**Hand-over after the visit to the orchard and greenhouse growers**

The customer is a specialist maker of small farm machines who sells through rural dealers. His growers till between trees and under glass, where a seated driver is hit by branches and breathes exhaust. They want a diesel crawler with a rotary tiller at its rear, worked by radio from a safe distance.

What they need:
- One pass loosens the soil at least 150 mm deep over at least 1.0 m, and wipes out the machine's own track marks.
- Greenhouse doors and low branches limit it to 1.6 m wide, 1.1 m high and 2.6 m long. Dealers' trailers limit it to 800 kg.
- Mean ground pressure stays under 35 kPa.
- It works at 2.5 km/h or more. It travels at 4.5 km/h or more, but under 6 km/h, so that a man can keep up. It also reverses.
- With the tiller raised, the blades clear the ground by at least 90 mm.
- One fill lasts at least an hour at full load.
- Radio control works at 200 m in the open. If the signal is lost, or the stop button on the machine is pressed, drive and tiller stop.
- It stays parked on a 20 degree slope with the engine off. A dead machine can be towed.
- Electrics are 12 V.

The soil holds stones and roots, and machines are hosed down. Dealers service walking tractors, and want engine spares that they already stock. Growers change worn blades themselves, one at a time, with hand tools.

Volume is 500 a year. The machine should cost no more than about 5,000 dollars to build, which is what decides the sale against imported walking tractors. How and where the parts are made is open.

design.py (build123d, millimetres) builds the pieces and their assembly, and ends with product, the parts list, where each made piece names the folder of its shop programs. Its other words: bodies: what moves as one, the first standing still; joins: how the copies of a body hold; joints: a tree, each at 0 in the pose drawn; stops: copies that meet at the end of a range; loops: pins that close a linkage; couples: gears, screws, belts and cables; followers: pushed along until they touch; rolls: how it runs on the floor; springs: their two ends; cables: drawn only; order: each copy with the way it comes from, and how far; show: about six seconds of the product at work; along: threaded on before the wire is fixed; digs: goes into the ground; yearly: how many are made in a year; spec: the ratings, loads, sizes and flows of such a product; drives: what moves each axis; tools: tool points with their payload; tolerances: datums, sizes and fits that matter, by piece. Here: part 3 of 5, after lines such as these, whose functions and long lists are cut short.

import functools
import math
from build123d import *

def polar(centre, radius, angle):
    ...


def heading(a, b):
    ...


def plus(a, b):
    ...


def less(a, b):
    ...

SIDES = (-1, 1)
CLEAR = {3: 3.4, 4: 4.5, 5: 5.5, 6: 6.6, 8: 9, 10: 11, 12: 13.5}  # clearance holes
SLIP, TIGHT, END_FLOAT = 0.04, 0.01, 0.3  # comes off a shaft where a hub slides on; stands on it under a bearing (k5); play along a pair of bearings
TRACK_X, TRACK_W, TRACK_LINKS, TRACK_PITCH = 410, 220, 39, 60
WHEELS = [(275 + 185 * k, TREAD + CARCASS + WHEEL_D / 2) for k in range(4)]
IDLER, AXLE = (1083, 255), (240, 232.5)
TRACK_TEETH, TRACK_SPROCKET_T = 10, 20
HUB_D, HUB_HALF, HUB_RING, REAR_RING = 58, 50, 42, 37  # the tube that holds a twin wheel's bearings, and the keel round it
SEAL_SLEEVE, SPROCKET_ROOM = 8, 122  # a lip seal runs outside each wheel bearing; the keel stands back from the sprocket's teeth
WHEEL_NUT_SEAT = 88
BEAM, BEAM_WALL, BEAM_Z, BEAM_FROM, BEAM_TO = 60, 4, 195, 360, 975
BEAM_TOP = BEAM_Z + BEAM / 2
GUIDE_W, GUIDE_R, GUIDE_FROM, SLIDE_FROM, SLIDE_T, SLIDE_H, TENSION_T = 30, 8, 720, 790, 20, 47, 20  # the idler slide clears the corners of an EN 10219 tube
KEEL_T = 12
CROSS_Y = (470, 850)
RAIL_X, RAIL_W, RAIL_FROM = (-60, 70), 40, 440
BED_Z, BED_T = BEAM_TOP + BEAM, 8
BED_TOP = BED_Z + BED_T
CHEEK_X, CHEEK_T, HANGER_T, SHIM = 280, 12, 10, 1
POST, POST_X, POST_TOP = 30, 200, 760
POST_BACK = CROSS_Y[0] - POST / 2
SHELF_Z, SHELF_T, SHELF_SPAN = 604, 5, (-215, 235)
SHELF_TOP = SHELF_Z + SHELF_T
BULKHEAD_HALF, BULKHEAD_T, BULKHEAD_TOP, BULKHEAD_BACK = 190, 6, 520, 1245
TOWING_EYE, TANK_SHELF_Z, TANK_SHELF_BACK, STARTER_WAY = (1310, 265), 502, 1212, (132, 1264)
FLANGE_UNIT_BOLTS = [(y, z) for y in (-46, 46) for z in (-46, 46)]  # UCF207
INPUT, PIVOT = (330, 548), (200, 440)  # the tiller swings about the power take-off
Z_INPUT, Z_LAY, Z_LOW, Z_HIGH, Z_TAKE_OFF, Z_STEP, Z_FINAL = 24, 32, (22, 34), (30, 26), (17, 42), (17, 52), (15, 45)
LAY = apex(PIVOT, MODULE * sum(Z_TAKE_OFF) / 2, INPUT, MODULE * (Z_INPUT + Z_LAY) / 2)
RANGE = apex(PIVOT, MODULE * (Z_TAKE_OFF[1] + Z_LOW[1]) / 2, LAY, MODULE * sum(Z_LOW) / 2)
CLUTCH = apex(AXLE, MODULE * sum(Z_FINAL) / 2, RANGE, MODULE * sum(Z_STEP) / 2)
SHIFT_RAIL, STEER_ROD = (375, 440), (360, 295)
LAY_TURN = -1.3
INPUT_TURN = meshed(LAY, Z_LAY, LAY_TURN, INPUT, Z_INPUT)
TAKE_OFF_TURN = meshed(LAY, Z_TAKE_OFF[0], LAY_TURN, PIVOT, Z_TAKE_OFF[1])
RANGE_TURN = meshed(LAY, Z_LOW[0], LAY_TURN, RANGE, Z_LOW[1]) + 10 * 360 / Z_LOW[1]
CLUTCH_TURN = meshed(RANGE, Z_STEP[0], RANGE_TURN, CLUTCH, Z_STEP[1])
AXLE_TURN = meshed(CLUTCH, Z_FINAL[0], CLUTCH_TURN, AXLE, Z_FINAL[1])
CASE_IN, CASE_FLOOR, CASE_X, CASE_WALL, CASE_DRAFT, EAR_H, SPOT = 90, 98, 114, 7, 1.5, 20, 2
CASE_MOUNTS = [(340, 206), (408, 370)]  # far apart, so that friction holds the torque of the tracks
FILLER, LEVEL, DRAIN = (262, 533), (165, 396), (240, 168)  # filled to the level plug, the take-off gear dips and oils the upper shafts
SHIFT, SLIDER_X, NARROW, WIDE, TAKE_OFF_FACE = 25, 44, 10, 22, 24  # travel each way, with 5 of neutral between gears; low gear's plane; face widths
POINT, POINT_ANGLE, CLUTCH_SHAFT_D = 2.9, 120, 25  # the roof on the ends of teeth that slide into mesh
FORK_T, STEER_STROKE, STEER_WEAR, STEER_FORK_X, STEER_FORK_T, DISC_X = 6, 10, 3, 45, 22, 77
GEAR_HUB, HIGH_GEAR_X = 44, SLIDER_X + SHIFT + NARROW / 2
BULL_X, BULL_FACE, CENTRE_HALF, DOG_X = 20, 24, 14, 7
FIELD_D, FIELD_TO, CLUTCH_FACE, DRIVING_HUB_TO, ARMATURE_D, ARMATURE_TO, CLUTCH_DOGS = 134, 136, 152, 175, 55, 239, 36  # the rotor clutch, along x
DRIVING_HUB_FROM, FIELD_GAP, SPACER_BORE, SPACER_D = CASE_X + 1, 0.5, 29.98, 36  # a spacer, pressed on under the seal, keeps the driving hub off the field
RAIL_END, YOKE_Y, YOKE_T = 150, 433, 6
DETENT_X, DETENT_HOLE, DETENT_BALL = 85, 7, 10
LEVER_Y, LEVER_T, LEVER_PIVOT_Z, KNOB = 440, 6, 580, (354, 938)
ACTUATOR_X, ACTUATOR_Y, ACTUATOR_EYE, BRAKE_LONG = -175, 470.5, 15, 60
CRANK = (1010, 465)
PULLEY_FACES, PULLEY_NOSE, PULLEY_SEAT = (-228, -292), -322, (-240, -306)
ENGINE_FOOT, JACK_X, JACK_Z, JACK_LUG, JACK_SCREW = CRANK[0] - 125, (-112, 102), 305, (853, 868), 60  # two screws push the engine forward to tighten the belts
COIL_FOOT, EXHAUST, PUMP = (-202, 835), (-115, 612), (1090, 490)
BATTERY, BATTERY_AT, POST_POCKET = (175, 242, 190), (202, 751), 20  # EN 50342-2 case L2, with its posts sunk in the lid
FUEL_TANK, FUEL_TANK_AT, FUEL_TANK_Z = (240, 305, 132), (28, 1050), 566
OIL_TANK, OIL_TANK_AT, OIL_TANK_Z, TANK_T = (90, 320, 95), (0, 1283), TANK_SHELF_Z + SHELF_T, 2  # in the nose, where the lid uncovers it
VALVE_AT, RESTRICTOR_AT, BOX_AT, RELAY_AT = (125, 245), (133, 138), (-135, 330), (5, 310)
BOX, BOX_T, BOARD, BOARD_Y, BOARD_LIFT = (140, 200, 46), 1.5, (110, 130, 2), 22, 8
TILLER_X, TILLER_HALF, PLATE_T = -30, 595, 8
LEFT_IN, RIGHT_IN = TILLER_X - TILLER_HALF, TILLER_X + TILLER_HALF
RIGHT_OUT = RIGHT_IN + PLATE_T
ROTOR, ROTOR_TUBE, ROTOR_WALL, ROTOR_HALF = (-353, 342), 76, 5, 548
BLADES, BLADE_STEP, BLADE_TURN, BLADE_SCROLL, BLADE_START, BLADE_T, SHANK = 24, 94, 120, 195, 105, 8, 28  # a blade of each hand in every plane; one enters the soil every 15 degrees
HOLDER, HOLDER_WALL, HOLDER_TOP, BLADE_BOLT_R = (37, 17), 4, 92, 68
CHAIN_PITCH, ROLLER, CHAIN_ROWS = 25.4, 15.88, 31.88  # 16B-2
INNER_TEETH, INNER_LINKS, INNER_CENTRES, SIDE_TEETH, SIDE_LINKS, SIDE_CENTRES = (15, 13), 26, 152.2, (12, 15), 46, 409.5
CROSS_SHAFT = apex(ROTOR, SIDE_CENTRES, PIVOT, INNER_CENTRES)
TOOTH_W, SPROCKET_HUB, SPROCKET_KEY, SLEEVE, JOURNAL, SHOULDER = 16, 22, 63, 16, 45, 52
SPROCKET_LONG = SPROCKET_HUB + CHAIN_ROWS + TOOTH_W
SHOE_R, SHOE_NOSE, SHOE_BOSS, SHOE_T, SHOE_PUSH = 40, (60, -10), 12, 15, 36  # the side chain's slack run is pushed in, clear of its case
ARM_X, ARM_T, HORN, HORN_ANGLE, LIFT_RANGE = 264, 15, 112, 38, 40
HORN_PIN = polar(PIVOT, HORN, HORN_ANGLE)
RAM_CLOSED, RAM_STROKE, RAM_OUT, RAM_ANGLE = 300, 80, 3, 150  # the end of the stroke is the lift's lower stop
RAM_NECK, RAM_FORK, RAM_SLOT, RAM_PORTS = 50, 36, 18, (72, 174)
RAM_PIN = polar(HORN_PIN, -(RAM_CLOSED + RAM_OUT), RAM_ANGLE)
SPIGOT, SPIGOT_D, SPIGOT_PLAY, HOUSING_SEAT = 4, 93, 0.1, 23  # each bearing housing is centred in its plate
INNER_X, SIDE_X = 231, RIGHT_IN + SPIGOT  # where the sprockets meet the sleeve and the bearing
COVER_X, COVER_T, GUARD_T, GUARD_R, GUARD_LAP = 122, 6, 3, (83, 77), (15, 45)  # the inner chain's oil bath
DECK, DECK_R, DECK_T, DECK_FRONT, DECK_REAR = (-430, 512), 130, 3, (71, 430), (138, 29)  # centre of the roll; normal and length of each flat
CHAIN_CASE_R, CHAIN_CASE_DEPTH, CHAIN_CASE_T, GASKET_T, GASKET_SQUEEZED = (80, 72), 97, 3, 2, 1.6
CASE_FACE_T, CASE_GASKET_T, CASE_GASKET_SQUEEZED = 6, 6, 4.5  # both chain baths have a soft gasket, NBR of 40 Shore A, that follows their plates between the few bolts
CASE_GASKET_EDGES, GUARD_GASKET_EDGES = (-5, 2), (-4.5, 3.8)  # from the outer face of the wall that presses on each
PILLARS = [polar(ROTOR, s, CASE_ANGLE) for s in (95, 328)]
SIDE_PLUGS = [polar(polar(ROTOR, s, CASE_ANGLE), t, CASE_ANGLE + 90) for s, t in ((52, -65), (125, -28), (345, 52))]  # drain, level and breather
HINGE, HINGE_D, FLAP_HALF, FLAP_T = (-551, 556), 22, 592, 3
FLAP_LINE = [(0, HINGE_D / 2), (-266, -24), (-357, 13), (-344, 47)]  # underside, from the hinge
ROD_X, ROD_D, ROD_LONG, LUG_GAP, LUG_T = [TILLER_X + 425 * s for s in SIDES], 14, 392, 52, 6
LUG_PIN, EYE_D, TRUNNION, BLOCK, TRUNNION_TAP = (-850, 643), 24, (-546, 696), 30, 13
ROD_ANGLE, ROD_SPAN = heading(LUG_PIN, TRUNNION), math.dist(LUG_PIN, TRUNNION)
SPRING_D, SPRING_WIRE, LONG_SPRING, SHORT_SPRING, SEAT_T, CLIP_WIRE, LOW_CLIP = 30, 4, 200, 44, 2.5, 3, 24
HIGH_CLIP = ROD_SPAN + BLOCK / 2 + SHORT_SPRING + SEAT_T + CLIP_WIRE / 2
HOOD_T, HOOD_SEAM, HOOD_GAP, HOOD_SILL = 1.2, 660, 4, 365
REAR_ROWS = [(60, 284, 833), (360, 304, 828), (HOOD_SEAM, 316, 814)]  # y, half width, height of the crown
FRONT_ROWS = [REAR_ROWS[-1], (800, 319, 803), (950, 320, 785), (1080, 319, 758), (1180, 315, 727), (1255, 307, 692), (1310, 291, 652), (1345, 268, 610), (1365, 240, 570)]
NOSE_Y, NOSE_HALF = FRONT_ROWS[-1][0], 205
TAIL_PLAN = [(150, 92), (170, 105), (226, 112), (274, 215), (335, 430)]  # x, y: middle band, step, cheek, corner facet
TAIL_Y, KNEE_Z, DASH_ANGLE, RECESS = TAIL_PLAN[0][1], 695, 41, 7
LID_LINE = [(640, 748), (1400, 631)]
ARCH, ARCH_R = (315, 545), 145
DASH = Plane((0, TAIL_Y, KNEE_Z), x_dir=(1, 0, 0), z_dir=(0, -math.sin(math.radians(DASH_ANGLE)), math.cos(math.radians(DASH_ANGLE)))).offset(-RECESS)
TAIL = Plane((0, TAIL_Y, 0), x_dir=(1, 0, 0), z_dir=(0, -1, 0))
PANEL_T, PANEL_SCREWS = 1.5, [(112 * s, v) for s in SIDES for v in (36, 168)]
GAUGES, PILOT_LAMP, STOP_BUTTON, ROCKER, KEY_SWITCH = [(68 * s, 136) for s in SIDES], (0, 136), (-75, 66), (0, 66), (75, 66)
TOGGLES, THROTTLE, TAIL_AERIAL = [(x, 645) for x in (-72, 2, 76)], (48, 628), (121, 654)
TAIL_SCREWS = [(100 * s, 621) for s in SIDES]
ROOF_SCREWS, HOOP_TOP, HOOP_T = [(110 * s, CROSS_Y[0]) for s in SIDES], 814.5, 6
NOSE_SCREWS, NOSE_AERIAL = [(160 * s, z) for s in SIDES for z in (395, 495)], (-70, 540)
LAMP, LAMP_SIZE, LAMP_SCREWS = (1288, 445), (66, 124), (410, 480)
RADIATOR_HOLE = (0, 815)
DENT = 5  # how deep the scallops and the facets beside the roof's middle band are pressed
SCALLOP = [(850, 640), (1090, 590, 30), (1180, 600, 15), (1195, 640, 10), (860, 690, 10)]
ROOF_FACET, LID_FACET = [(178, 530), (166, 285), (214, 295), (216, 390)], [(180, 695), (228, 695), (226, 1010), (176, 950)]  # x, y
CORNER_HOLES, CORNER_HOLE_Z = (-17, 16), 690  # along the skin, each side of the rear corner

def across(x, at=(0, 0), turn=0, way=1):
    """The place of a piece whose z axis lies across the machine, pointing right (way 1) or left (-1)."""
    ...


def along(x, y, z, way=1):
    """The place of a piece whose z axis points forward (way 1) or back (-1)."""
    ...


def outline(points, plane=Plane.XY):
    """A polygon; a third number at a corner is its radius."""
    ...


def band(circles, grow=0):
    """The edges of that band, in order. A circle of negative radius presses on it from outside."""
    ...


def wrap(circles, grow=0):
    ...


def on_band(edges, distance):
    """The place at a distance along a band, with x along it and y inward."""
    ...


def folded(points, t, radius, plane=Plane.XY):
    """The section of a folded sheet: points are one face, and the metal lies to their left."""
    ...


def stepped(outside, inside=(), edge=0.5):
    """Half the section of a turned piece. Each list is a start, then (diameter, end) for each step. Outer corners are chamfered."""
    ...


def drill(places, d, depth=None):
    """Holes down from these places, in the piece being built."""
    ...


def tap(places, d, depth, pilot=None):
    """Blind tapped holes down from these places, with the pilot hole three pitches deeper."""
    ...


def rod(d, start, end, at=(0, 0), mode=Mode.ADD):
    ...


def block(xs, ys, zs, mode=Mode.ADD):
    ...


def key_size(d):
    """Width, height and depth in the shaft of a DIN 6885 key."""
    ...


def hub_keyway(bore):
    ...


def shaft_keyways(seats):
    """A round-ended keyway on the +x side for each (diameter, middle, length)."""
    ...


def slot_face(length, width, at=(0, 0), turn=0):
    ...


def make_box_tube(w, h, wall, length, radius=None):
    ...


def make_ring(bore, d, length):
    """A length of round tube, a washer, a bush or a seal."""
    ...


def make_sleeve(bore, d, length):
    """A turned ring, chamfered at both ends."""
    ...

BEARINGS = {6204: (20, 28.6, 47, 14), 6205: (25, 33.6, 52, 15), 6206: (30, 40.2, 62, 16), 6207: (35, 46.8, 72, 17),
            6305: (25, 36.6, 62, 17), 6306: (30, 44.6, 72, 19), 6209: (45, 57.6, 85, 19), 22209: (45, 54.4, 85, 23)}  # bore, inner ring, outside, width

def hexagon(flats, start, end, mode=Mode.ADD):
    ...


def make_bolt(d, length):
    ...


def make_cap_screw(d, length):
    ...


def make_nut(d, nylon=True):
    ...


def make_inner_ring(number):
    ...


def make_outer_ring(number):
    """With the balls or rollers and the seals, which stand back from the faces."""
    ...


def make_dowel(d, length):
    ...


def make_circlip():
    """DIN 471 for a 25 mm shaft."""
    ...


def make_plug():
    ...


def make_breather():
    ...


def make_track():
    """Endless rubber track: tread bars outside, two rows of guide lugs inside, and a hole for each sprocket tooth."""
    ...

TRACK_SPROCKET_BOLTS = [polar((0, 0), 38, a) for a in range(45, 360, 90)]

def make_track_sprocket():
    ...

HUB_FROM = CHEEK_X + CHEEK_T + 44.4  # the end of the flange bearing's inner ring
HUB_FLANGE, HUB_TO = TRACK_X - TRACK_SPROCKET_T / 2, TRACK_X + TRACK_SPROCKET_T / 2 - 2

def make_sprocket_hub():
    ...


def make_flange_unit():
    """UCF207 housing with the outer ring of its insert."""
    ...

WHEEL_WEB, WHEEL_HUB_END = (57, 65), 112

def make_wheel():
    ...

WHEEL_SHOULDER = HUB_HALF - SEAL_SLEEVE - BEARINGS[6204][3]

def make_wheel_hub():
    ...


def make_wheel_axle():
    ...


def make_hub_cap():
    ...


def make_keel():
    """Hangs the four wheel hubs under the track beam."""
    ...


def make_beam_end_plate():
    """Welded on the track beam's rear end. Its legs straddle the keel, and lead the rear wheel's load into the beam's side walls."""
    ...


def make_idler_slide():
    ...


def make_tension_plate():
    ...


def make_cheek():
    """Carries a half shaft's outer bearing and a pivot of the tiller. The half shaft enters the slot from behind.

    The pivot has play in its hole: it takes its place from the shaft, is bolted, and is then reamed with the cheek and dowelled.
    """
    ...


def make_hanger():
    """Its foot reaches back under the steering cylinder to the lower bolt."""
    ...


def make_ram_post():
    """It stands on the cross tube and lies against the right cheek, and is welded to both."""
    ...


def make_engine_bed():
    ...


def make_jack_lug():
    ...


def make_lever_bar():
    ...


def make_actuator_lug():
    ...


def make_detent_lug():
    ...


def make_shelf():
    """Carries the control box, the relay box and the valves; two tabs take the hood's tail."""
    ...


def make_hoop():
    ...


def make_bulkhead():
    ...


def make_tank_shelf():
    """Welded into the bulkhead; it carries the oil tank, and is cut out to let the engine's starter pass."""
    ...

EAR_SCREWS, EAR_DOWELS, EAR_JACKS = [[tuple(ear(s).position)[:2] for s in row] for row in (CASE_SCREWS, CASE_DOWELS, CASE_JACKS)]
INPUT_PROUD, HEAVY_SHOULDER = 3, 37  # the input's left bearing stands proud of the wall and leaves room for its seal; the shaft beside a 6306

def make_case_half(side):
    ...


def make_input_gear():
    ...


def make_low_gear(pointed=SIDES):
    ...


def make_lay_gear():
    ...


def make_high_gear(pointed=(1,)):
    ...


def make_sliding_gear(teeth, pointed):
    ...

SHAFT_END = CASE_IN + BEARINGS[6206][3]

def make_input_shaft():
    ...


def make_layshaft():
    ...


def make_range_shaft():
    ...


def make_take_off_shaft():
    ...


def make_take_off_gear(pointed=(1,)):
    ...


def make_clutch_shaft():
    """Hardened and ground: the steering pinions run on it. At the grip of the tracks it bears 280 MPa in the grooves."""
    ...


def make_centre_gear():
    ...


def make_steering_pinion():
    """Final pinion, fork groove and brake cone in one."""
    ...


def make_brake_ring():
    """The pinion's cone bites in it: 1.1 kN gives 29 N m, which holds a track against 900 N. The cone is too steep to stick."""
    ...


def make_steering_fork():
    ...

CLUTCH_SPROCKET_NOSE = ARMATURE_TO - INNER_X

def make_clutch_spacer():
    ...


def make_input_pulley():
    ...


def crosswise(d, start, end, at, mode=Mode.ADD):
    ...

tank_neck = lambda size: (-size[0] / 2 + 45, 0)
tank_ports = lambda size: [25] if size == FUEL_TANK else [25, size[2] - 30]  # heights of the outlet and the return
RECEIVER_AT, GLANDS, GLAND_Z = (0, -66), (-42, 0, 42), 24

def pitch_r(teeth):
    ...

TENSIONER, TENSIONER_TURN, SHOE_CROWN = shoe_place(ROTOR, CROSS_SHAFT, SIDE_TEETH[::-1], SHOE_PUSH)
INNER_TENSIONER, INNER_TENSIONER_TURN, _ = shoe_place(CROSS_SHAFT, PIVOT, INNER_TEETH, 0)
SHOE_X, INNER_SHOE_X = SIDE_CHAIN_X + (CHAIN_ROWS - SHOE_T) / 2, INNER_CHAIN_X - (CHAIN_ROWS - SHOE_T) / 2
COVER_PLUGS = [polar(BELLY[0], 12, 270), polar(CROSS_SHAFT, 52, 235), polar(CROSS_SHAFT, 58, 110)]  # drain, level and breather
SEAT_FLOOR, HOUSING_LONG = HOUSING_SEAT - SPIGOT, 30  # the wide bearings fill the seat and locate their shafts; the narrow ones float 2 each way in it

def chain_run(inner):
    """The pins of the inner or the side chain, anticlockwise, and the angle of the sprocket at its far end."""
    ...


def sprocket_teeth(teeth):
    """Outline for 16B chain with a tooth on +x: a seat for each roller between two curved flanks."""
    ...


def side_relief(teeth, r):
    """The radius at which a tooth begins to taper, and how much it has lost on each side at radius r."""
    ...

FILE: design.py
def make_chain_sprocket(teeth, bore=JOURNAL, nose=SPROCKET_HUB):
    """A nose, then two rows of teeth. The hub is long enough for a key that bears the whole of the engine's torque."""
    long, past = nose + CHAIN_ROWS + TOOTH_W, pitch_r(teeth) + ROLLER
    foot, relief = side_relief(teeth, past)
    with BuildPart() as sprocket:
        revolve(outline([(0, 0), (bore / 2 + 10, 0), (bore / 2 + 10.5, 0.5), (bore / 2 + 10.5, long), (0, long)], Plane.XZ))
        for z in (nose, nose + CHAIN_ROWS):
            extrude(Pos(0, 0, z) * sprocket_teeth(teeth), amount=TOOTH_W, dir=(0, 0, 1))
            for face, way in ((z, 1), (z + TOOTH_W, -1)):
                revolve(outline([(foot, face), (past, face), (past, face + way * relief)], Plane.XZ), mode=Mode.SUBTRACT)
        revolve(outline([(0, 0), (bore / 2 + 0.5, 0), (bore / 2, 0.5), (bore / 2, long - 0.5), (bore / 2 + 0.5, long), (0, long)], Plane.XZ), mode=Mode.SUBTRACT)
        hub_keyway(bore)
    return sprocket.part

def make_clutch_sprocket():
    return make_chain_sprocket(INNER_TEETH[1], ARMATURE_D, CLUTCH_SPROCKET_NOSE)


SPROCKET_SEAT = round(SPROCKET_LONG) - 1
CROSS_KEYS = [(JOURNAL, INNER_X - SPROCKET_SEAT / 2, SPROCKET_KEY), (JOURNAL, SIDE_X + SPROCKET_SEAT / 2, SPROCKET_KEY)]
CROSS_ENDS = (INNER_X - SPROCKET_SEAT, SIDE_X + SPROCKET_SEAT)
FLOAT = (HOUSING_SEAT - BEARINGS[6209][3]) / 2


def make_cross_shaft():
    start, end = CROSS_ENDS
    with BuildPart() as shaft:
        revolve(stepped([start, (JOURNAL - SLIP, INNER_X + SLEEVE), (JOURNAL + TIGHT, ARM_X + SPIGOT - FLOAT), (SHOULDER, RIGHT_IN - SEAT_FLOOR), (JOURNAL + TIGHT, SIDE_X), (JOURNAL - SLIP, end)]))
        shaft_keyways(CROSS_KEYS)
        tap([Location((0, 0, start), (180, 0, 0)), (0, 0, end)], 10, 24)
    return shaft.part


STUB_SHOULDER = {s: TILLER_HALF - SEAT_FLOOR - ROTOR_HALF + FLOAT * (s < 0) for s in SIDES}  # from the end of the rotor tube to the bearing
STUB_END = {-1: STUB_SHOULDER[-1] + BEARINGS[6209][3] - 1, 1: STUB_SHOULDER[1] + HOUSING_SEAT + SPROCKET_SEAT}
STUB_KEY = (JOURNAL, STUB_END[1] - SPROCKET_SEAT / 2, SPROCKET_KEY)
CUP_D, CUP_WALL, CUP_LONG = 108, 4, 28


def make_rotor_stub(side):
    """Its journals are ground between centres once the rotor is welded and straightened."""
    journal = [(JOURNAL + TIGHT, STUB_SHOULDER[1] + HOUSING_SEAT), (JOURNAL - SLIP, STUB_END[1])] if side > 0 else [(JOURNAL + TIGHT, STUB_END[-1])]
    with BuildPart() as stub:
        revolve(stepped([-50, (ROTOR_TUBE - 2 * ROTOR_WALL - 0.2, 0), (CUP_D - 2 * CUP_WALL - 0.2, 8), (SHOULDER, STUB_SHOULDER[side]), *journal]))
        if side > 0:
            shaft_keyways([STUB_KEY])
        tap([(0, 0, STUB_END[side])], 10, 24)
    return stub.part


def make_holder():
    """A socket for a blade's shank, saddled on the rotor tube. It points along x; the rotor's axis is z."""
    w, t = HOLDER
    with BuildPart() as holder:
        with BuildSketch(Plane.YZ.offset(30)):
            RectangleRounded(w, t, HOLDER_WALL)
            Rectangle(w - 2 * HOLDER_WALL, t - 2 * HOLDER_WALL, mode=Mode.SUBTRACT)
        extrude(amount=HOLDER_TOP - 30)
        drill([(0, 0)], ROTOR_TUBE)
        drill([(BLADE_BOLT_R, 0)], 10.5)
    return holder.part


# The sickle sweeps back from the shank; then its tip is bent to one side.
SWEEP_FROM, SWEEP_R, SWEEP, BLADE_W, BLADE_BEND, BLADE_BEND_R, BLADE_TIP, BEVEL, EDGE_LAND = 108, 105, 56, 38, 62, 32, 44, 28, 1.5
SWEEP_CENTRE = (SWEEP_FROM, SHANK / 2 - SWEEP_R)


def blade_frame(hand):
    """Where the sickle ends: x along the blade, y toward its cutting edge, on the face that the tip bends to."""
    return Plane((*polar(SWEEP_CENTRE, SWEEP_R - BLADE_W / 2, 90 - SWEEP), hand * BLADE_T / 2), x_dir=(*polar((0, 0), 1, -SWEEP), 0), z_dir=(0, 0, 1))


def blade_hinge(hand):
    frame = blade_frame(hand)
    return Axis(frame.from_local_coords((0, 0, hand * BLADE_BEND_R)), -hand * frame.y_dir)


def make_blade(hand, ground=True):
    """It points along x and cuts toward +y; hand 1 bends to +z. The bevel runs along the sickle, round the bend and out to the tip."""
    end, start, half = 90 - SWEEP, ROTOR_TUBE / 2 + 7, BLADE_W / 2
    frame, hinge, run = blade_frame(hand), blade_hinge(hand), (BLADE_T - EDGE_LAND) / math.tan(math.radians(BEVEL))
    corners = [(-half, 0), (half, 0), *([(half, EDGE_LAND), (half - run, BLADE_T)] if ground else [(half, BLADE_T)]), (-half, BLADE_T)]
    section = Face(Wire.make_polygon([frame.from_local_coords((0, y, -hand * z)) for y, z in corners]))
    with BuildPart() as tip:
        extrude(section, amount=BLADE_TIP, dir=frame.x_dir)
        extrude(frame * outline([(0, -half), (BLADE_TIP, -half, 3), (BLADE_TIP - 4, half, 12), (0, half)]), amount=BLADE_T, dir=(0, 0, -hand), mode=Mode.INTERSECT)
    with BuildPart() as blade:
        with BuildSketch(Plane.XY.offset(-BLADE_T / 2)):
            with BuildLine():
                Polyline((SWEEP_FROM - 12, -SHANK / 2), (start, -SHANK / 2), (start, SHANK / 2), (SWEEP_FROM, SHANK / 2))
                CenterArc(SWEEP_CENTRE, SWEEP_R, 90, -SWEEP)
                Line(polar(SWEEP_CENTRE, SWEEP_R, end), polar(SWEEP_CENTRE, SWEEP_R - BLADE_W, end))
                TangentArc((SWEEP_FROM - 12, -SHANK / 2), polar(SWEEP_CENTRE, SWEEP_R - BLADE_W, end), tangent=(1, 0))
            make_face()
        extrude(amount=BLADE_T)
        revolve(section, hinge, BLADE_BEND)
        add(tip.part.rotate(hinge, BLADE_BEND))
        drill([(BLADE_BOLT_R, 0)], 10.5)
        if ground:
            edge = outline([(SWEEP_R + 1, hand * (BLADE_T / 2 - EDGE_LAND + math.tan(math.radians(BEVEL)))), (SWEEP_R + 1, -hand * BLADE_T / 2), (SWEEP_R - run, -hand * BLADE_T / 2)], Plane.XZ)
            add(Pos(SWEEP_CENTRE) * Rot(0, 0, end) * revolve(edge, Axis.Z, SWEEP - 6, mode=Mode.PRIVATE), mode=Mode.SUBTRACT)
    return blade.part


CHAIN_CASE = [(*ROTOR, CHAIN_CASE_R[0]), (*CROSS_SHAFT, CHAIN_CASE_R[1])]
CASE_FACE = RIGHT_OUT + CHAIN_CASE_DEPTH


def make_case_band():
    """Rolled from one strip, with its welded seam in the middle of the underside."""
    with BuildPart() as rim:
        extrude(wrap(CHAIN_CASE), amount=CHAIN_CASE_DEPTH - CASE_GASKET_SQUEEZED)
        extrude(wrap(CHAIN_CASE, -CHAIN_CASE_T), amount=CHAIN_CASE_DEPTH, mode=Mode.SUBTRACT)
        edges = band(CHAIN_CASE)
        with Locations(on_band(edges, edges[0].length + edges[1].length / 2)):
            Box(0.4, 10, 3 * CHAIN_CASE_DEPTH, mode=Mode.SUBTRACT)
    return rim.part


def make_case_face():
    with BuildPart() as face:
        extrude(wrap(CHAIN_CASE), amount=CASE_FACE_T)
        drill(PILLARS, CLEAR[10])
    return face.part


def make_case_gasket():
    with BuildPart() as gasket:
        extrude(wrap(CHAIN_CASE, CASE_GASKET_EDGES[1]), amount=CASE_GASKET_T)
        extrude(wrap(CHAIN_CASE, CASE_GASKET_EDGES[0]), amount=CASE_GASKET_T, mode=Mode.SUBTRACT)
    return gasket.part


def make_pillar(length, thread=10):
    with BuildPart() as pillar:
        revolve(stepped([2 - PLATE_T, (9.7, 0), (22, length)]))
        tap([(0, 0, length)], thread, 16)
    return pillar.part


def make_shoe():
    """It bears on one row of rollers from outside the slack run. Swung in on its bolt and clamped, it takes up 2 % of wear in the inner chain and 1.6 % in the side chain"""
    with BuildPart() as shoe:
        extrude(wrap([(0, 0, SHOE_BOSS), (*SHOE_NOSE, SHOE_R)]), amount=SHOE_T)
        block((-SHOE_R, 3 * SHOE_R), (-2 * SHOE_R, -SHOE_BOSS), (0, SHOE_T), Mode.SUBTRACT)
        drill([(0, 0)], CLEAR[12])
    return shoe.part


def make_flap():
    with BuildPart() as flap:
        extrude(folded(FLAP_LINE[::-1], FLAP_T, FLAP_T), amount=FLAP_HALF - 4, both=True)
    return flap.part


def make_flap_cheek():
    start, fold, heel, lip = FLAP_LINE
    with BuildPart() as cheek:
        extrude(outline([(-14, start[1] - 2), (*fold, 6), (*heel, 6), lip, (fold[0], fold[1] + 36), (-14, start[1] + 6)]), amount=4)
    return cheek.part


def make_hinge_tube():
    with BuildPart() as tube:
        rod(HINGE_D, -TILLER_HALF + 0.5, TILLER_HALF - 0.5)
        drill([(0, 0)], 10.2)
        for s in SIDES:
            rod(12, s * (TILLER_HALF - 24), s * TILLER_HALF, mode=Mode.SUBTRACT)
    return tube.part


def make_flap_lug():
    _, fold, heel, _ = [plus(HINGE, p) for p in FLAP_LINE]
    way = heading(fold, heel)
    foot = lambda s: less(polar(polar(fold, s, way), FLAP_T, way - 90), LUG_PIN)
    with BuildPart() as lug:
        extrude(outline([foot(14), polar((0, 0), 15, 5), polar((0, 0), 15, 165), foot(76)]), amount=LUG_T)
        rod(30.2, 0, LUG_T)
        drill([(0, 0)], 12.3)
    return lug.part


def make_deck_lug():
    centre = less(DECK, TRUNNION)
    with BuildPart() as lug:
        extrude(outline([polar(centre, DECK_R - 5, 132), polar(centre, DECK_R - 5, 112), polar((0, 0), 18, 40), polar((0, 0), 18, 205)]), amount=LUG_T)
        rod(36.2, 0, LUG_T)
        drill([centre], 2 * DECK_R)
        drill([(0, 0)], 10.3)
    return lug.part


def make_flap_rod():
    """Along x from the middle of its eye; the R-clips pass along z."""
    with BuildPart() as bar:
        revolve(outline([(EYE_D / 2, 0), (EYE_D / 2, ROD_D / 2 - 1), (EYE_D / 2 + 1, ROD_D / 2), (ROD_LONG - 1, ROD_D / 2), (ROD_LONG, ROD_D / 2 - 1), (ROD_LONG, 0)]), Axis.X)
        drill([(LOW_CLIP, 0), (HIGH_CLIP, 0)], 3.5)
    return bar.part


def make_trunnion():
    with BuildPart() as trunnion:
        Box(BLOCK, BLOCK, LUG_GAP - 1)
        drill([Rot(0, 90, 0)], ROD_D + 0.5)
        tap([(0, 0, (LUG_GAP - 1) / 2), Location((0, 0, (1 - LUG_GAP) / 2), (180, 0, 0))], 8, TRUNNION_TAP)
    return trunnion.part


def make_spring(length):
    return make_ring(SPRING_D - 2 * SPRING_WIRE, SPRING_D, length)


# ================================================================ Hood
def hood_section(y, half, top, t, foot):
    """A section across the hood: bulged flank, shoulder crease, sloping roof edge and crown."""
    shoulder, ridge, waist = (0.82 * half - 0.6 * t, top - 62 - 0.85 * t), (0.58 * half - 0.25 * t, top - 13 - t), (half - t, top - 235)
    sill = (half + 0.02 * (waist[1] - foot) - t, foot)
    with BuildSketch(Plane.XZ.offset(-y)) as section:
        with BuildLine():
            Line(sill, waist)
            TangentArc(waist, shoulder, tangent=Vector(waist) - Vector(sill))
            Line(shoulder, ridge)
            mirror(about=Plane.YZ)
            ThreePointArc(ridge, (0, top - t), (-ridge[0], ridge[1]))
            Line((-sill[0], foot), sill)
        make_face()
        fillet(section.vertices().filter_by(lambda v: v.Y > top - 100), 40 - t)
    return section.sketch


def tail_section(z, shift, t):
    half = [(x, y + shift) for x, y in TAIL_PLAN] + [(TAIL_PLAN[-1][0], 900 + shift)]
    with BuildSketch(Plane.XY.offset(z)) as section:
        add(outline([(x, y, 20 * (x < half[-1][0])) for x, y in half] + [(-x, y, 20 * (x < half[-1][0])) for x, y in half[::-1]]))
        if t:
            offset(amount=-t, kind=Kind.INTERSECTION)
    return section.sketch


def tail_skin(depth, back=0):
    """All that lies behind and above the tail's profile, moved in by depth."""
    a = math.radians(DASH_ANGLE)
    knee = (TAIL_Y + back + depth, KNEE_Z - depth * math.tan(math.pi / 4 - a / 2))
    return outline([(knee[0], 600), (*knee, 10), polar(knee, 300, DASH_ANGLE), (0, 950), (0, 600)], Plane.YZ)


def dented(body, floor, patches, plane, t):
    """A body with these patches pressed in as far as the floor; all of it t inside the skin."""
    with BuildSketch(plane) as patch:
        for points in patches:
            add(outline(points))
        if t:
            offset(amount=t)
    with BuildPart() as dent:
        extrude(patch.sketch, amount=400, both=True)
        add(floor, mode=Mode.SUBTRACT)
    with BuildPart() as pressed:
        add(body)
        add(dent.part, mode=Mode.SUBTRACT)
    return pressed.part


both_sides = lambda points: [[(x * s, y, 3) for x, y in points] for s in SIDES]


@functools.cache
def rear_body(t):
    """The rear section as one solid, t inside its skin."""
    a = math.radians(DASH_ANGLE)
    knee = KNEE_Z - t * math.tan(math.pi / 4 - a / 2)
    with BuildPart() as tail:
        loft([tail_section(z, shift, t) for z, shift in ((400, 0), (knee, 0), (knee + 200, 200 / math.tan(a)))], ruled=True)
        fillet([e for e in tail.edges() if abs(e.center().Z - knee) < 0.1 and e.center().Y < 350], 14 - t)
    with BuildPart() as trunk:
        loft([hood_section(*row, t, 500 - t) for row in REAR_ROWS])
    with BuildPart() as dash:  # the recess of the dash, with its V-shaped lip
        extrude(tail_skin(RECESS + t), amount=200, both=True)
        extrude(outline([(0, 660 - t, 60), (128 + t, 680 - t, 8), (128 + t, 900), (-128 - t, 900), (-128 - t, 680 - t, 8)], Plane.XZ), amount=-236 - t, mode=Mode.INTERSECT)
    with BuildPart() as cheeks:  # a sunk facet on each cheek
        extrude(tail_skin(6 + t, 15), amount=300, both=True)
        extrude([outline([(s * (181 - t), 132 - t), (s * (216 + t), 135 - t), (s * (206 + t), 210 + t), (s * (181 - t), 215 + t)]).face() for s in SIDES], amount=900, mode=Mode.INTERSECT)
    with BuildPart() as body:
        add(trunk.part)
        add(tail.part, mode=Mode.INTERSECT)
        fillet([e for e in body.edges() if e.center().Z > 501 and all(s.part.shell().distance_to(e @ 0.5) < 0.01 for s in (trunk, tail))], 14 - t)
        add([dash.part, cheeks.part], mode=Mode.SUBTRACT)
    with BuildPart() as floor:
        loft([hood_section(*row, DENT + t, 400) for row in REAR_ROWS])
    return dented(body.part, floor.part, both_sides(ROOF_FACET), Plane.XY.offset(HOOP_TOP + 50), t)


def even_rows(rows, count):
    """Rows at even steps along a smooth curve through the given ones, and the curve's direction at each."""
    curve = Edge.make_spline(rows)
    return [(curve @ (k / count), curve % (k / count)) for k in range(count + 1)]


@functools.cache
def front_body(t):
    """The front section as one solid, t inside its skin."""
    steep = lambda across_it, ahead: math.hypot(1, across_it / ahead) - 1
    rows = [(round(p.X, 3), p.Y - t * steep(way.Y, way.X), p.Z - t * steep(way.Z, way.X)) for p, way in even_rows(FRONT_ROWS, 14)]
    with BuildPart() as body:
        loft([hood_section(*row, t, 300 - t) for row in rows])
        if t:
            block((-400, 400), (NOSE_Y - t, 1500), (0, 900), Mode.SUBTRACT)
    return body.part


@functools.cache
def flank_body(t):
    """The front section with the scallop pressed into each flank."""
    return dented(front_body(t), front_body(DENT + t), [SCALLOP], Plane.YZ, t)


def lid_body(t):
    """The front section with a facet pressed in on each side of the middle band."""
    return dented(front_body(t), front_body(DENT + t), both_sides(LID_FACET), Plane.XY.offset(HOOP_TOP + 50), t)


REAR_TRIM = [(0, 577), (262, 577), (282, 545), (520, 545), (HOOD_SEAM - HOOD_GAP / 2, 556), (HOOD_SEAM - HOOD_GAP / 2, 900), (0, 900)]
DASH_HOLES = [(p, 6.4) for p in PANEL_SCREWS] + [(p, 64) for p in GAUGES] + [(p, 34) for p in (PILOT_LAMP, STOP_BUTTON, KEY_SWITCH)] + [(ROCKER, 48)]  # under the panel
LEVER_SLOT, EXHAUST_HOLE = (112, 22), (110, 84)  # the slot backs the stalk up; the pipe moves with the engine
TAIL_HOLES = [(p, 12.2) for p in TOGGLES] + [(THROTTLE, 10.2), (TAIL_AERIAL, 22.3), ((-40, 623), 7), ((5, 623), 7)] + [(p, CLEAR[5]) for p in TAIL_SCREWS]
on_dash = lambda p, up=0: DASH.location * Pos(*p, up)
on_tail = lambda p, out=0: TAIL.location * Pos(*p, out)


def corner_holes():
    """The place of each hole beside the rear corners, square to the skin."""
    for run in CORNER_HOLES:
        way = heading(*TAIL_PLAN[2:4]) if run < 0 else heading(*TAIL_PLAN[3:])
        (x, y), (u, v) = polar(TAIL_PLAN[3], run, way), polar((0, 0), 1, way - 90)
        yield from (Plane((x * s, y, CORNER_HOLE_Z), z_dir=(u * s, v, 0)) for s in SIDES)


def make_rear_hood():
    with BuildPart() as hood:
        add(rear_body(0))
        add(rear_body(HOOD_T), mode=Mode.SUBTRACT)
        extrude(outline(REAR_TRIM, Plane.YZ), amount=400, both=True, mode=Mode.INTERSECT)
        crosswise(2 * ARCH_R, -400, -200, ARCH, Mode.SUBTRACT)
        for size, at in ((LEVER_SLOT, (0, KNOB[0])), (EXHAUST_HOLE, EXHAUST)):
            extrude(Pos(0, 0, 770) * slot_face(*size, at), amount=100, mode=Mode.SUBTRACT)
        drill([(*p, 850) for p in ROOF_SCREWS], 8, 60)
        drill([plane.offset(3) for plane in corner_holes()], 7, 6)
        for place, d in [(on_dash(p, 3), d) for p, d in DASH_HOLES] + [(on_tail(p, 3), d) for p, d in TAIL_HOLES]:
            drill([place], d, 6)
    return hood.part


def front_trim(upper):
    """The front section's panels seen from the side: the lid, or what lies below it."""
    (y0, z0), (y1, z1) = LID_LINE
    gap, seam = HOOD_GAP / 2 if upper else -HOOD_GAP / 2, HOOD_SEAM + HOOD_GAP / 2
    line = [(y1, z1 + gap), (seam, z0 + (z1 - z0) * (seam - y0) / (y1 - y0) + gap)]
    return line + ([(seam, 900), (y1, 900)] if upper else [(seam, 556), (860, 522, 600), (1075, 452, 25), (1100, HOOD_SILL), (y1, HOOD_SILL)])


LID_OPENING = (170, 100)


@functools.cache
def front_shell(t):
    with BuildPart() as shell:
        add(front_body(0))
        add(front_body(t), mode=Mode.SUBTRACT)
    return shell.part


def make_lid():
    with BuildPart() as lid:
        add(lid_body(0))
        add(lid_body(HOOD_T), mode=Mode.SUBTRACT)
        extrude(outline(front_trim(True), Plane.YZ), amount=400, both=True, mode=Mode.INTERSECT)
        extrude(Pos(0, 0, 740) * slot_face(*LID_OPENING, RADIATOR_HOLE), amount=100, mode=Mode.SUBTRACT)
    return lid.part


def lamp_outline(grow=0):
    return [(LAMP[0] + a * (LAMP_SIZE[0] / 2 + grow), LAMP[1] + b * (LAMP_SIZE[1] / 2 + grow), 14 + grow) for a, b in ((-1, -1), (1, -1), (1, 1), (-1, 1))]


@functools.cache
def make_right_flank():
    with BuildPart() as flank:
        add(flank_body(0))
        add(flank_body(HOOD_T), mode=Mode.SUBTRACT)
        extrude(outline(front_trim(False), Plane.YZ.offset(NOSE_HALF + 0.15)), amount=200, mode=Mode.INTERSECT)
        extrude(outline(lamp_outline(1), Plane.YZ), amount=400, mode=Mode.SUBTRACT)
    return flank.part


def make_left_flank():
    with BuildPart() as flank:
        add(mirror(make_right_flank(), Plane.YZ, mode=Mode.PRIVATE))
    return flank.part


GRILLE = [(x, z) for x in (-70, 70) for z in range(390, 500, 20)]
GRILLE_SLOT = (124, 10)


def make_nose():
    with BuildPart() as nose:
        add(front_shell(HOOD_T))
        extrude(outline(front_trim(False), Plane.YZ), amount=NOSE_HALF, both=True, mode=Mode.INTERSECT)
        extrude([Plane.XZ.offset(-NOSE_Y - 1) * slot_face(*GRILLE_SLOT, p).face() for p in GRILLE], amount=4, mode=Mode.SUBTRACT)
        drill([along(x, NOSE_Y + 1, z) for x, z in NOSE_SCREWS], CLEAR[6], 4)
        drill([along(NOSE_AERIAL[0], NOSE_Y + 1, NOSE_AERIAL[1])], 22.3, 4)
    return nose.part


def on_skin(body, near):
    """The place on a body's skin nearest to a point, with z outward and x forward."""
    face = min(body.faces(), key=lambda f: f.distance_to(near))
    point = face.closest_points(near)[0]
    normal, way = face.normal_at(point), Vector(0, 1, 0)
    return Plane(point, x_dir=way - normal * way.dot(normal), z_dir=normal).location


def make_seam_trim():
    """Rubber trim between the rear and the front section."""
    _, half, top = REAR_ROWS[-1]
    with BuildPart() as trim:
        extrude(hood_section(HOOD_SEAM, half, top, 0, REAR_TRIM[4][1]), amount=HOOD_GAP / 2, both=True)
        extrude(hood_section(HOOD_SEAM, half, top, DENT, 500), amount=HOOD_GAP, both=True, mode=Mode.SUBTRACT)
        block((-half - 9, half + 9), (0, NOSE_Y), (0, STRAP_Z + STRAP[1] / 2 + 2), Mode.SUBTRACT)
    return trim.part


STRAP, STRAP_Z = (50, 18, 2), 568


def make_seam_strap():
    """Ties a flank to the rear section from inside."""
    with BuildPart() as strap:
        Box(*STRAP, align=(Align.CENTER, Align.CENTER, Align.MIN))
    return strap.part


HOOK_T, LID_TIP = 3, (1318, 644)


def make_lid_hook():
    """Welded under the tip of the lid; it reaches under the nose, so that the two latches hold the whole lid."""
    def under(ahead, depth):
        return tuple((on_skin(front_body(HOOD_T), (0, *polar(LID_TIP, ahead, -46))) * Pos(0, 0, -depth)).position)[1:]
    with BuildPart() as hook:
        extrude(outline([under(-36, 0), under(-12, 0), under(-12, 5), under(15, 5), (*under(15, 14), 4), (*under(-36, 20), 6)]), amount=HOOK_T)
    return hook.part


def make_lid_seal():
    """Rubber trim on the flanks and the nose, squeezed by the latched lid."""
    with BuildPart() as strip:
        add(front_shell(DENT))
        extrude(outline(front_trim(False)[:2] + [plus(p, (0, 1.4)) for p in front_trim(True)[1::-1]], Plane.YZ), amount=400, both=True, mode=Mode.INTERSECT)
    return strip.part


def make_latch_base():
    with BuildPart() as base:
        block((-48, -6), (-12, 12), (0, 2))
    return base.part


def make_latch():
    """The lever of a toggle latch, closed past centre; its bow reaches over the seam along x."""
    with BuildPart() as latch:
        extrude(outline([(-52, 5), (-44, 2), (-10, 2), (-10, 13, 3), (-40, 13, 20)], Plane.XZ), amount=10, both=True)
        block((-26, 20), (-14, 14), (4.5, 7.5))
        block((-10, 17), (-11, 11), (4, 9), Mode.SUBTRACT)
    return latch.part


def make_keeper():
    with BuildPart() as keeper:
        extrude(outline([(6, 0), (26, 0), (26, 2), (17, 2), (17, 9), (20, 9), (20, 11), (13, 11), (6, 2)], Plane.XZ), amount=9, both=True)
    return keeper.part


def make_lamp():
    with BuildPart() as lamp:
        extrude(outline([(*less(p, LAMP), p[2]) for p in lamp_outline()], Plane.YZ), amount=140)
        extrude(outline([(0, -88), (135, -88), (129, -18, 60), (101, 42), (0, 42)]), amount=100, both=True, mode=Mode.INTERSECT)
        drill([across(0, (0, z - LAMP[1]), way=-1) for z in LAMP_SCREWS], 6, 16)
    return lamp.part


def make_panel():
    with BuildPart() as panel:
        extrude(outline([(-123, 24, 6), (123, 24, 6), (123, 180, 6), (-123, 180, 6)]), amount=PANEL_T)
        drill(PANEL_SCREWS, CLEAR[5])
        drill(GAUGES, 52.4)
        drill([PILOT_LAMP, STOP_BUTTON, KEY_SWITCH], 22.3)
        block((ROCKER[0] - 10.5, ROCKER[0] + 10.5), (ROCKER[1] - 18.5, ROCKER[1] + 18.5), (0, PANEL_T), Mode.SUBTRACT)
    return panel.part


# Panel instruments: z = 0 is the panel's face
def make_gauge():
    with BuildPart() as gauge:
        revolve(outline([(0, -42), (26, -42), (26, 0), (30, 0), (30, 5, 2), (25, 8), (24, 4), (0, 4)], Plane.XZ))
    return gauge.part


def make_dial():
    with BuildPart() as dial:
        rod(47.6, 4, 5)
        with PolarLocations(19, 9, -30, 270):
            with Locations((0, 0, 5)):
                Box(5, 1, 0.8, mode=Mode.SUBTRACT)
        with Locations(Location((0, 0, 5), (0, 0, 140))):
            Box(20, 1.6, 1, align=(Align.MIN, Align.CENTER, Align.MIN))
        rod(7, 5, 6.5)
    return dial.part


def make_pilot_lamp():
    with BuildPart() as lamp:
        revolve(outline([(0, -36), (11, -36), (11, 0), (14, 0), (14, 4), (12, 5), (12, 15, 7), (0, 16)], Plane.XZ))
    return lamp.part


def make_stop_button():
    with BuildPart() as button:
        revolve(outline([(0, -44), (11, -44), (11, 0), (15, 0), (15, 8), (10, 9), (10, 14), (16, 15), (16, 23, 4), (0, 25)], Plane.XZ))
    return button.part


def make_key_switch():
    with BuildPart() as switch:
        revolve(outline([(0, -40), (11, -40), (11, 0), (17, 0), (16, 6), (10, 10), (0, 10)], Plane.XZ))
        block((-1.2, 1.2), (-5, 5), (2, 10), Mode.SUBTRACT)
    return switch.part


def make_rocker():
    with BuildPart() as rocker:
        block((-10.4, 10.4), (-18.4, 18.4), (-30, 0))
        block((-12.5, 12.5), (-23, 23), (0, 3))
        extrude(outline([(-19, 3), (19, 3), (19, 14), (0, 8), (-19, 7)], Plane.YZ), amount=10, both=True)
        for s in SIDES:  # barbs behind the panel
            extrude(outline([(18.4 * s, -PANEL_T), (19 * s, -PANEL_T), (18.4 * s, -9)], Plane.YZ), amount=5, both=True)
    return rocker.part


def make_toggle():
    with BuildPart() as toggle:
        block((-14, 14), (-8, 8), (-26, -HOOD_T))
        rod(12, -HOOD_T, 9)
    return toggle.part


def make_toggle_boot():
    with BuildPart() as boot:
        hexagon(16, 0, 5)
        revolve(outline([(0, 5), (7.5, 5), (7.5, 11), (4, 16), (3.5, 28, 3), (0, 28)], Plane.XZ))
        rod(12, 0, 9.5, mode=Mode.SUBTRACT)
    return boot.part


def make_throttle():
    with BuildPart() as pot:
        rod(24, -18, -HOOD_T)
        rod(10, -HOOD_T, 6)
        rod(6, 6, 18)
    return pot.part


def make_throttle_knob():
    with BuildPart() as knob:
        revolve(outline([(7, 4), (13, 4), (11, 24, 3), (0, 24), (0, 18), (3, 18), (3, 7), (7, 7)], Plane.XZ))
    return knob.part


def make_panel_nut(d, flats, height):
    with BuildPart() as nut:
        hexagon(flats, 0, height) if d < 30 else rod(flats, 0, height)
        drill([(0, 0)], d)
    return nut.part


# ================================================================ Where the copies stand
ROTOR_TURN, CLUTCH_SPROCKET_TURN = chain_run(False)[1], chain_run(True)[1]
WHEEL_AXES = [(TRACK_X * s, at) for s in SIDES for at in [*WHEELS, IDLER]]
WHEEL_SIDES = lambda out: [across(x + out * way, at, way=way) for x, at in WHEEL_AXES for way in SIDES]
outward = lambda x, at=(0, 0), turn=0: [across(x * s, at, turn, s) for s in SIDES]
mirrored = lambda x, t: [across(-x - t), across(x)]
turned = lambda at, points, turn: [polar(at, math.hypot(*p), turn + heading((0, 0), p)) for p in points]
keyed = lambda place, seats: [place * Pos(d / 2 - key_size(d)[2], 0, middle) for d, middle, _ in seats]
on_input, on_lay, on_range, on_take_off, on_cross = [across(0, *a) for a in ((INPUT, INPUT_TURN), (LAY, LAY_TURN), (RANGE, RANGE_TURN), (PIVOT, TAKE_OFF_TURN), (CROSS_SHAFT, 0))]
ROTOR_STUBS = [across(TILLER_X + ROTOR_HALF * s, ROTOR, ROTOR_TURN, s) for s in SIDES]
BLADE_ANGLES = [BLADE_START + BLADE_TURN * (k // 2) + BLADE_SCROLL * (k // 6) + 180 * (k % 2) for k in range(BLADES)]
BLADE_SEATS = [across(TILLER_X + BLADE_STEP * (k // 2 - (BLADES / 2 - 1) / 2), ROTOR, angle, -1) for k, angle in enumerate(BLADE_ANGLES)]
HOUSINGS = [across(LEFT_IN, ROTOR), across(RIGHT_IN, ROTOR, way=-1), across(RIGHT_IN, CROSS_SHAFT, way=-1), across(ARM_X, CROSS_SHAFT, way=-1)]
SHAFT_ENDS = [across(PULLEY_FACES[1] + 10, CRANK, way=-1), across(PULLEY_SEAT[1], INPUT, way=-1), *[across(BULL_X * s, AXLE, way=-s) for s in SIDES], *outward(HUB_TO, AXLE),
              across(INNER_X - SPROCKET_LONG, CROSS_SHAFT, way=-1), across(SIDE_X + SPROCKET_LONG, CROSS_SHAFT), across(LEFT_IN - SPIGOT + FLOAT, ROTOR, way=-1), across(SIDE_X + SPROCKET_LONG, ROTOR)]
SHAFT_BEARINGS = [*outward(CASE_IN, PIVOT), across(CASE_IN, INPUT), across(CASE_IN, LAY)]
HEAVY_BEARINGS = [across(INPUT_PROUD - CASE_IN, INPUT, way=-1), across(-CASE_IN, LAY, way=-1)]
FIXED_BEARINGS, FLOATING_BEARINGS = [place * Pos(0, 0, -SPIGOT) for place in HOUSINGS[1:3]], [place * Pos(0, 0, FLOAT - SPIGOT) for place in HOUSINGS[::3]]
PLUGS = [across(CASE_X, DRAIN), across(-CASE_X, LEVEL, way=-1), *[across(x, p, way=-1) for x, row in ((COVER_X, COVER_PLUGS), (RIGHT_IN, SIDE_PLUGS)) for p in row[:2]]]
BREATHERS = [across(CASE_X, FILLER), across(COVER_X, COVER_PLUGS[2], way=-1), across(RIGHT_IN, SIDE_PLUGS[2], way=-1)]
SHOE_BOLTS = [across(SHOE_X + SHOE_T, TENSIONER), across(INNER_SHOE_X - SHOE_T, INNER_TENSIONER, way=-1)]
IN_PIVOTS = [across((CHEEK_X + CHEEK_T) * s, PIVOT, way=-s) for s in SIDES]
RAM = across(ARM_X + ARM_T / 2, RAM_PIN, RAM_ANGLE)

RAM_PINS = [across(ARM_X + (ARM_T + RAM_FORK) / 2, at, RAM_ANGLE - 90) for at in (RAM_PIN, HORN_PIN)]
on_rod = lambda x, s: across(x, LUG_PIN, ROD_ANGLE) * Pos(s, 0, 0) * Rot(0, 90, 0)
lugs = lambda at: [across(x + s * (LUG_GAP + LUG_T) / 2 - LUG_T / 2, at) for x in ROD_X for s in SIDES]
TANKS = [(Pos(*FUEL_TANK_AT, FUEL_TANK_Z) * Rot(0, 0, 90), FUEL_TANK), (Pos(*OIL_TANK_AT, OIL_TANK_Z) * Rot(0, 0, 90), OIL_TANK)]
TANK_NECKS = [place * Pos(*tank_neck(size), size[2]) for place, size in TANKS]
TANK_PORTS = [place * along(0, 3 - size[1] / 2, z, -1) for place, size in TANKS for z in tank_ports(size)]
IN_BOX = Pos(*BOX_AT, SHELF_TOP)
IN_GLANDS = [IN_BOX * along(x, -BOX[1] / 2, GLAND_Z, -1) for x in GLANDS]
AERIALS = [on_tail(TAIL_AERIAL), along(NOSE_AERIAL[0], NOSE_Y, NOSE_AERIAL[1])]  # one at each end, so that one always sees the transmitter
DETENT_Y = YOKE_Y + YOKE_T + math.sqrt(DETENT_BALL**2 - DETENT_HOLE**2) / 2
LATCHES = [(242 * s, HOOD_SEAM, 765) for s in SIDES]
EXHAUST_FROM, TENSION_SCREW = 765, 120
PLUS, MINUS = [(BATTERY_AT[0] + 58, BATTERY_AT[1] + 92 * s, BED_TOP + BATTERY[2]) for s in (1, -1)]

if __name__ == "__main__":
    wheel, wheel_hub, wheel_axle, wheel_nut, hub_cap, track = make_wheel(), make_wheel_hub(), make_wheel_axle(), make_nut(16), make_hub_cap(), make_track()
    inner, outer = {n: make_inner_ring(n) for n in BEARINGS}, {n: make_outer_ring(n) for n in BEARINGS}
    holder, left_blade, right_blade, bolt_10x30, bolt_10x20, bolt_12x25, nut_10 = make_holder(), make_blade(1), make_blade(-1), make_bolt(10, 30), make_bolt(10, 20), make_bolt(12, 25), make_nut(10)
    latches = [on_skin(rear_body(0), (x, y - 27, z)) * Pos(27, 0, 0) for x, y, z in LATCHES]
    rail_long = NOSE_Y - HOOD_T - BULKHEAD_T - RAIL_FROM
    assembly = Compound(children=[
        *[across(BEAM / 2 - TRACK_X, (y, BEAM_Z)) * make_box_tube(BEAM, BEAM, BEAM_WALL, 2 * TRACK_X - BEAM) for y in CROSS_Y],  # Cross tube
        *[along(TRACK_X * s, BEAM_FROM, BEAM_Z) * make_box_tube(BEAM, BEAM, BEAM_WALL, BEAM_TO - BEAM_FROM) for s in SIDES],  # Track beam
        *[across(TRACK_X * s - KEEL_T / 2) * make_keel() for s in SIDES],  # Keel
        *[along(TRACK_X * s, BEAM_FROM, BEAM_Z, -1) * make_beam_end_plate() for s in SIDES],  # Beam end plate
        *[along(TRACK_X * s, GUIDE_FROM, IDLER[1]) * make_box_tube(GUIDE_W, BEAM, BEAM_WALL, BEAM_TO - GUIDE_FROM, GUIDE_R) for s in SIDES],  # Idler guide
        *[along(TRACK_X * s, GUIDE_FROM - TENSION_T, IDLER[1]) * make_tension_plate() for s in SIDES],  # Tension plate
        *[along(x, RAIL_FROM, BEAM_TOP + BEAM / 2) * make_box_tube(RAIL_W, BEAM, 3, rail_long) for x in RAIL_X],  # Rail
        Pos(0, 0, BED_Z) * make_engine_bed(),  # Engine bed-1
        *[along(x, JACK_LUG[1], JACK_Z, -1) * make_jack_lug() for x in JACK_X],  # Jack lug
        *[place * make_cheek() for place in mirrored(CHEEK_X, CHEEK_T)],  # Cheek
        *[place * make_hanger() for place in mirrored(CASE_X + SHIM, HANGER_T)],  # Gearbox hanger
        across(CHEEK_X - ARM_T) * make_ram_post(),  # Cylinder post-1
        *[Pos(POST_X * s, CROSS_Y[0], BEAM_TOP) * make_box_tube(POST, POST, 2, POST_TOP - BEAM_TOP) for s in SIDES],  # Post
        along(0, POST_BACK, SHELF_Z, -1) * make_lever_bar(),  # Lever bar-1
        along(ACTUATOR_X, POST_BACK, SHIFT_RAIL[1]) * make_actuator_lug(),  # Actuator lug-1
        along(DETENT_X, POST_BACK, SHIFT_RAIL[1]) * make_detent_lug(),  # Detent lug-1
        Pos(0, 0, SHELF_Z) * make_shelf(),  # Shelf-1
        Pos(0, CROSS_Y[0], POST_TOP) * make_hoop(),  # Hoop-1
        Pos() * make_bulkhead(),  # Bulkhead-1
        Pos(0, 0, TANK_SHELF_Z) * make_tank_shelf(),  # Tank shelf-1

        *[across(x, at) * wheel_hub for x, at in WHEEL_AXES],  # Wheel hub
        *[across(x, at) * wheel_axle for x, at in WHEEL_AXES],  # Wheel axle
        *[place * inner[6204] for place in WHEEL_SIDES(WHEEL_SHOULDER)],  # Wheel bearing inner ring
        *[place * outer[6204] for place in WHEEL_SIDES(WHEEL_SHOULDER)],  # Wheel bearing outer ring
        *[place * make_sleeve(20, 30, SEAL_SLEEVE) for place in WHEEL_SIDES(HUB_HALF - SEAL_SLEEVE)],  # Seal sleeve
        *[place * make_ring(30, 47, 7) for place in WHEEL_SIDES(HUB_HALF - 7.5)],  # Wheel seal
        *[place * wheel for place in WHEEL_SIDES(0)],  # Wheel
        *[place * wheel_nut for place in WHEEL_SIDES(WHEEL_NUT_SEAT)],  # Wheel nut
        *[across(x + math.copysign(WHEEL_HUB_END, x), at, way=x) * hub_cap for x, at in WHEEL_AXES],  # Hub cap
        *[across(TRACK_X * s - SLIDE_T / 2, IDLER) * make_idler_slide() for s in SIDES],  # Idler slide
        *[along(TRACK_X * s, SLIDE_FROM - TENSION_SCREW, IDLER[1], -1) * make_bolt(16, TENSION_SCREW) for s in SIDES],  # Tension screw
        *[along(TRACK_X * s, GUIDE_FROM - TENSION_T, IDLER[1], -1) * make_nut(16, False) for s in SIDES],  # Lock nut
        *[across(TRACK_X * s) * track for s in SIDES],  # Track
        *[place * make_track_sprocket() for place in outward(HUB_FLANGE, AXLE, AXLE_TURN)],  # Drive wheel
        *[place * make_sprocket_hub() for place in outward(HUB_FLANGE, AXLE, AXLE_TURN)],  # Drive hub
        *[place * Pos(*p, TRACK_SPROCKET_T) * make_bolt(12, 35) for place in outward(HUB_FLANGE, AXLE, AXLE_TURN) for p in TRACK_SPROCKET_BOLTS],  # Drive wheel bolt
        *[place * make_flange_unit() for place in outward(CHEEK_X + CHEEK_T, AXLE)],  # Flange bearing housing
        *[place * make_sleeve(35, 46.1, 42.9) for place in outward(HUB_FROM - 42.9, AXLE)],  # Flange bearing inner ring
        *[place * Pos(*p, 16) * make_ring(13, 24, 2.5) for place in outward(CHEEK_X + CHEEK_T, AXLE) for p in FLANGE_UNIT_BOLTS],  # Flange bearing washer
        *[place * Pos(*p, 18.5) * make_bolt(12, 30) for place in outward(CHEEK_X + CHEEK_T, AXLE) for p in FLANGE_UNIT_BOLTS],  # Flange bearing bolt
        *[place * make_ring(10.5, 44, 4) for place in SHAFT_ENDS[:6]],  # End washer
        *[place * make_ring(10.5, 57, 4) for place in SHAFT_ENDS[6:]],  # Large end washer
        *[place * Pos(0, 0, 4) * make_ring(10.7, 16.6, 2) for place in SHAFT_ENDS],  # Lock washer
        *[place * Pos(0, 0, 6) * make_cap_screw(10, 25) for place in SHAFT_ENDS],  # End screw

        across(0) * make_case_half(-1),  # Left gearbox case-1
        across(0) * make_case_half(1),  # Right gearbox case-1
        *[across(EAR_H, p) * make_cap_screw(8, 40) for p in EAR_SCREWS],  # Case screw
        *[across(-15, p) * make_dowel(8, 30) for p in EAR_DOWELS],  # Case dowel
        *[place * make_breather() for place in BREATHERS],  # Breather
        *[place * make_plug() for place in PLUGS],  # Oil plug
        *[across(CASE_X * s, p, way=s) * make_ring(13, 24, SHIM) for s in SIDES for p in CASE_MOUNTS],  # Hanger shim
        *[across((CASE_X + SHIM + HANGER_T) * s, p, way=s) * bolt_12x25 for s in SIDES for p in CASE_MOUNTS],  # Gearbox bolt
        *[place * inner[6206] for place in SHAFT_BEARINGS],  # Shaft bearing inner ring
        *[place * outer[6206] for place in SHAFT_BEARINGS],  # Shaft bearing outer ring
        *[place * inner[6306] for place in HEAVY_BEARINGS],  # Heavy bearing inner ring
        *[place * outer[6306] for place in HEAVY_BEARINGS],  # Heavy bearing outer ring
        *[place * inner[6205] for place in outward(CASE_IN, RANGE)],  # Small bearing inner ring
        *[place * outer[6205] for place in outward(CASE_IN, RANGE)],  # Small bearing outer ring
        *[place * inner[6207] for place in outward(CASE_IN, AXLE)],  # Large bearing inner ring
        *[place * outer[6207] for place in outward(CASE_IN, AXLE)],  # Large bearing outer ring
        across(7 - CASE_X, INPUT, way=-1) * make_ring(30, 47, 7),  # Shaft seal-1
        across(CASE_X - 7, PIVOT) * make_ring(SPACER_D, 47, 7),  # Take-off seal-1
        across(-CASE_X, RANGE) * make_ring(25, 40, 7),  # Range shaft seal-1
        *[place * make_ring(40, 55, 7) for place in outward(CASE_X - 7, AXLE)],  # Axle seal
        *[place * make_ring(16, 30, 7) for place in outward(CASE_X - 7, SHIFT_RAIL)],  # Rail seal
        on_input * make_input_shaft(),  # Input shaft-1
        on_input * Pos(0, 0, -WIDE / 2) * make_input_gear(),  # Input gear-1
        across(PULLEY_FACES[0], INPUT, INPUT_TURN, -1) * make_input_pulley(),  # Input pulley-1
        on_lay * make_layshaft(),  # Layshaft-1
        on_lay * Pos(0, 0, -SLIDER_X - NARROW / 2) * make_low_gear(),  # Low gear-1
        on_lay * Pos(0, 0, -WIDE / 2) * make_lay_gear(),  # Lay gear-1
        across(HIGH_GEAR_X, LAY, LAY_TURN, -1) * make_high_gear(),  # High gear-1
        across(HIGH_GEAR_X, LAY) * make_sleeve(30, GEAR_HUB, CASE_IN - HIGH_GEAR_X),  # Layshaft spacer-1
        on_range * make_range_shaft(),  # Range shaft-1
        across(NARROW / 2 - SLIDER_X, RANGE, RANGE_TURN, -1) * make_sliding_gear(Z_LOW[1], SIDES),  # Low sliding gear-1
        across(SLIDER_X - NARROW / 2, RANGE, RANGE_TURN) * make_sliding_gear(Z_HIGH[1], (1,)),  # High sliding gear-1
        on_take_off * make_take_off_shaft(),  # Take-off shaft-1
        on_take_off * make_take_off_gear(),  # Take-off gear-1
        across(SHAFT_END, PIVOT) * make_clutch_spacer(),  # Clutch spacer-1
        across(0, CLUTCH) * make_clutch_shaft(),  # Clutch shaft-1
        across(0, CLUTCH, CLUTCH_TURN) * make_centre_gear(),  # Centre gear-1
        *[place * make_circlip() for place in outward(DOG_X + 0.15, CLUTCH)],  # Circlip
        *[place * make_steering_pinion() for place in outward(0, CLUTCH, CLUTCH_TURN)],  # Steering pinion
        across(-6, CLUTCH) * make_ring(CLUTCH_SHAFT_D, CLUTCH_SHAFT_D + 3, 12),  # Clutch bush-1
        *[place * make_brake_ring() for place in outward(0, CLUTCH)],  # Brake ring
        *[place * make_steering_fork() for place in outward(STEER_FORK_X + 0.2, STEER_ROD, heading(STEER_ROD, CLUTCH))],  # Steering fork
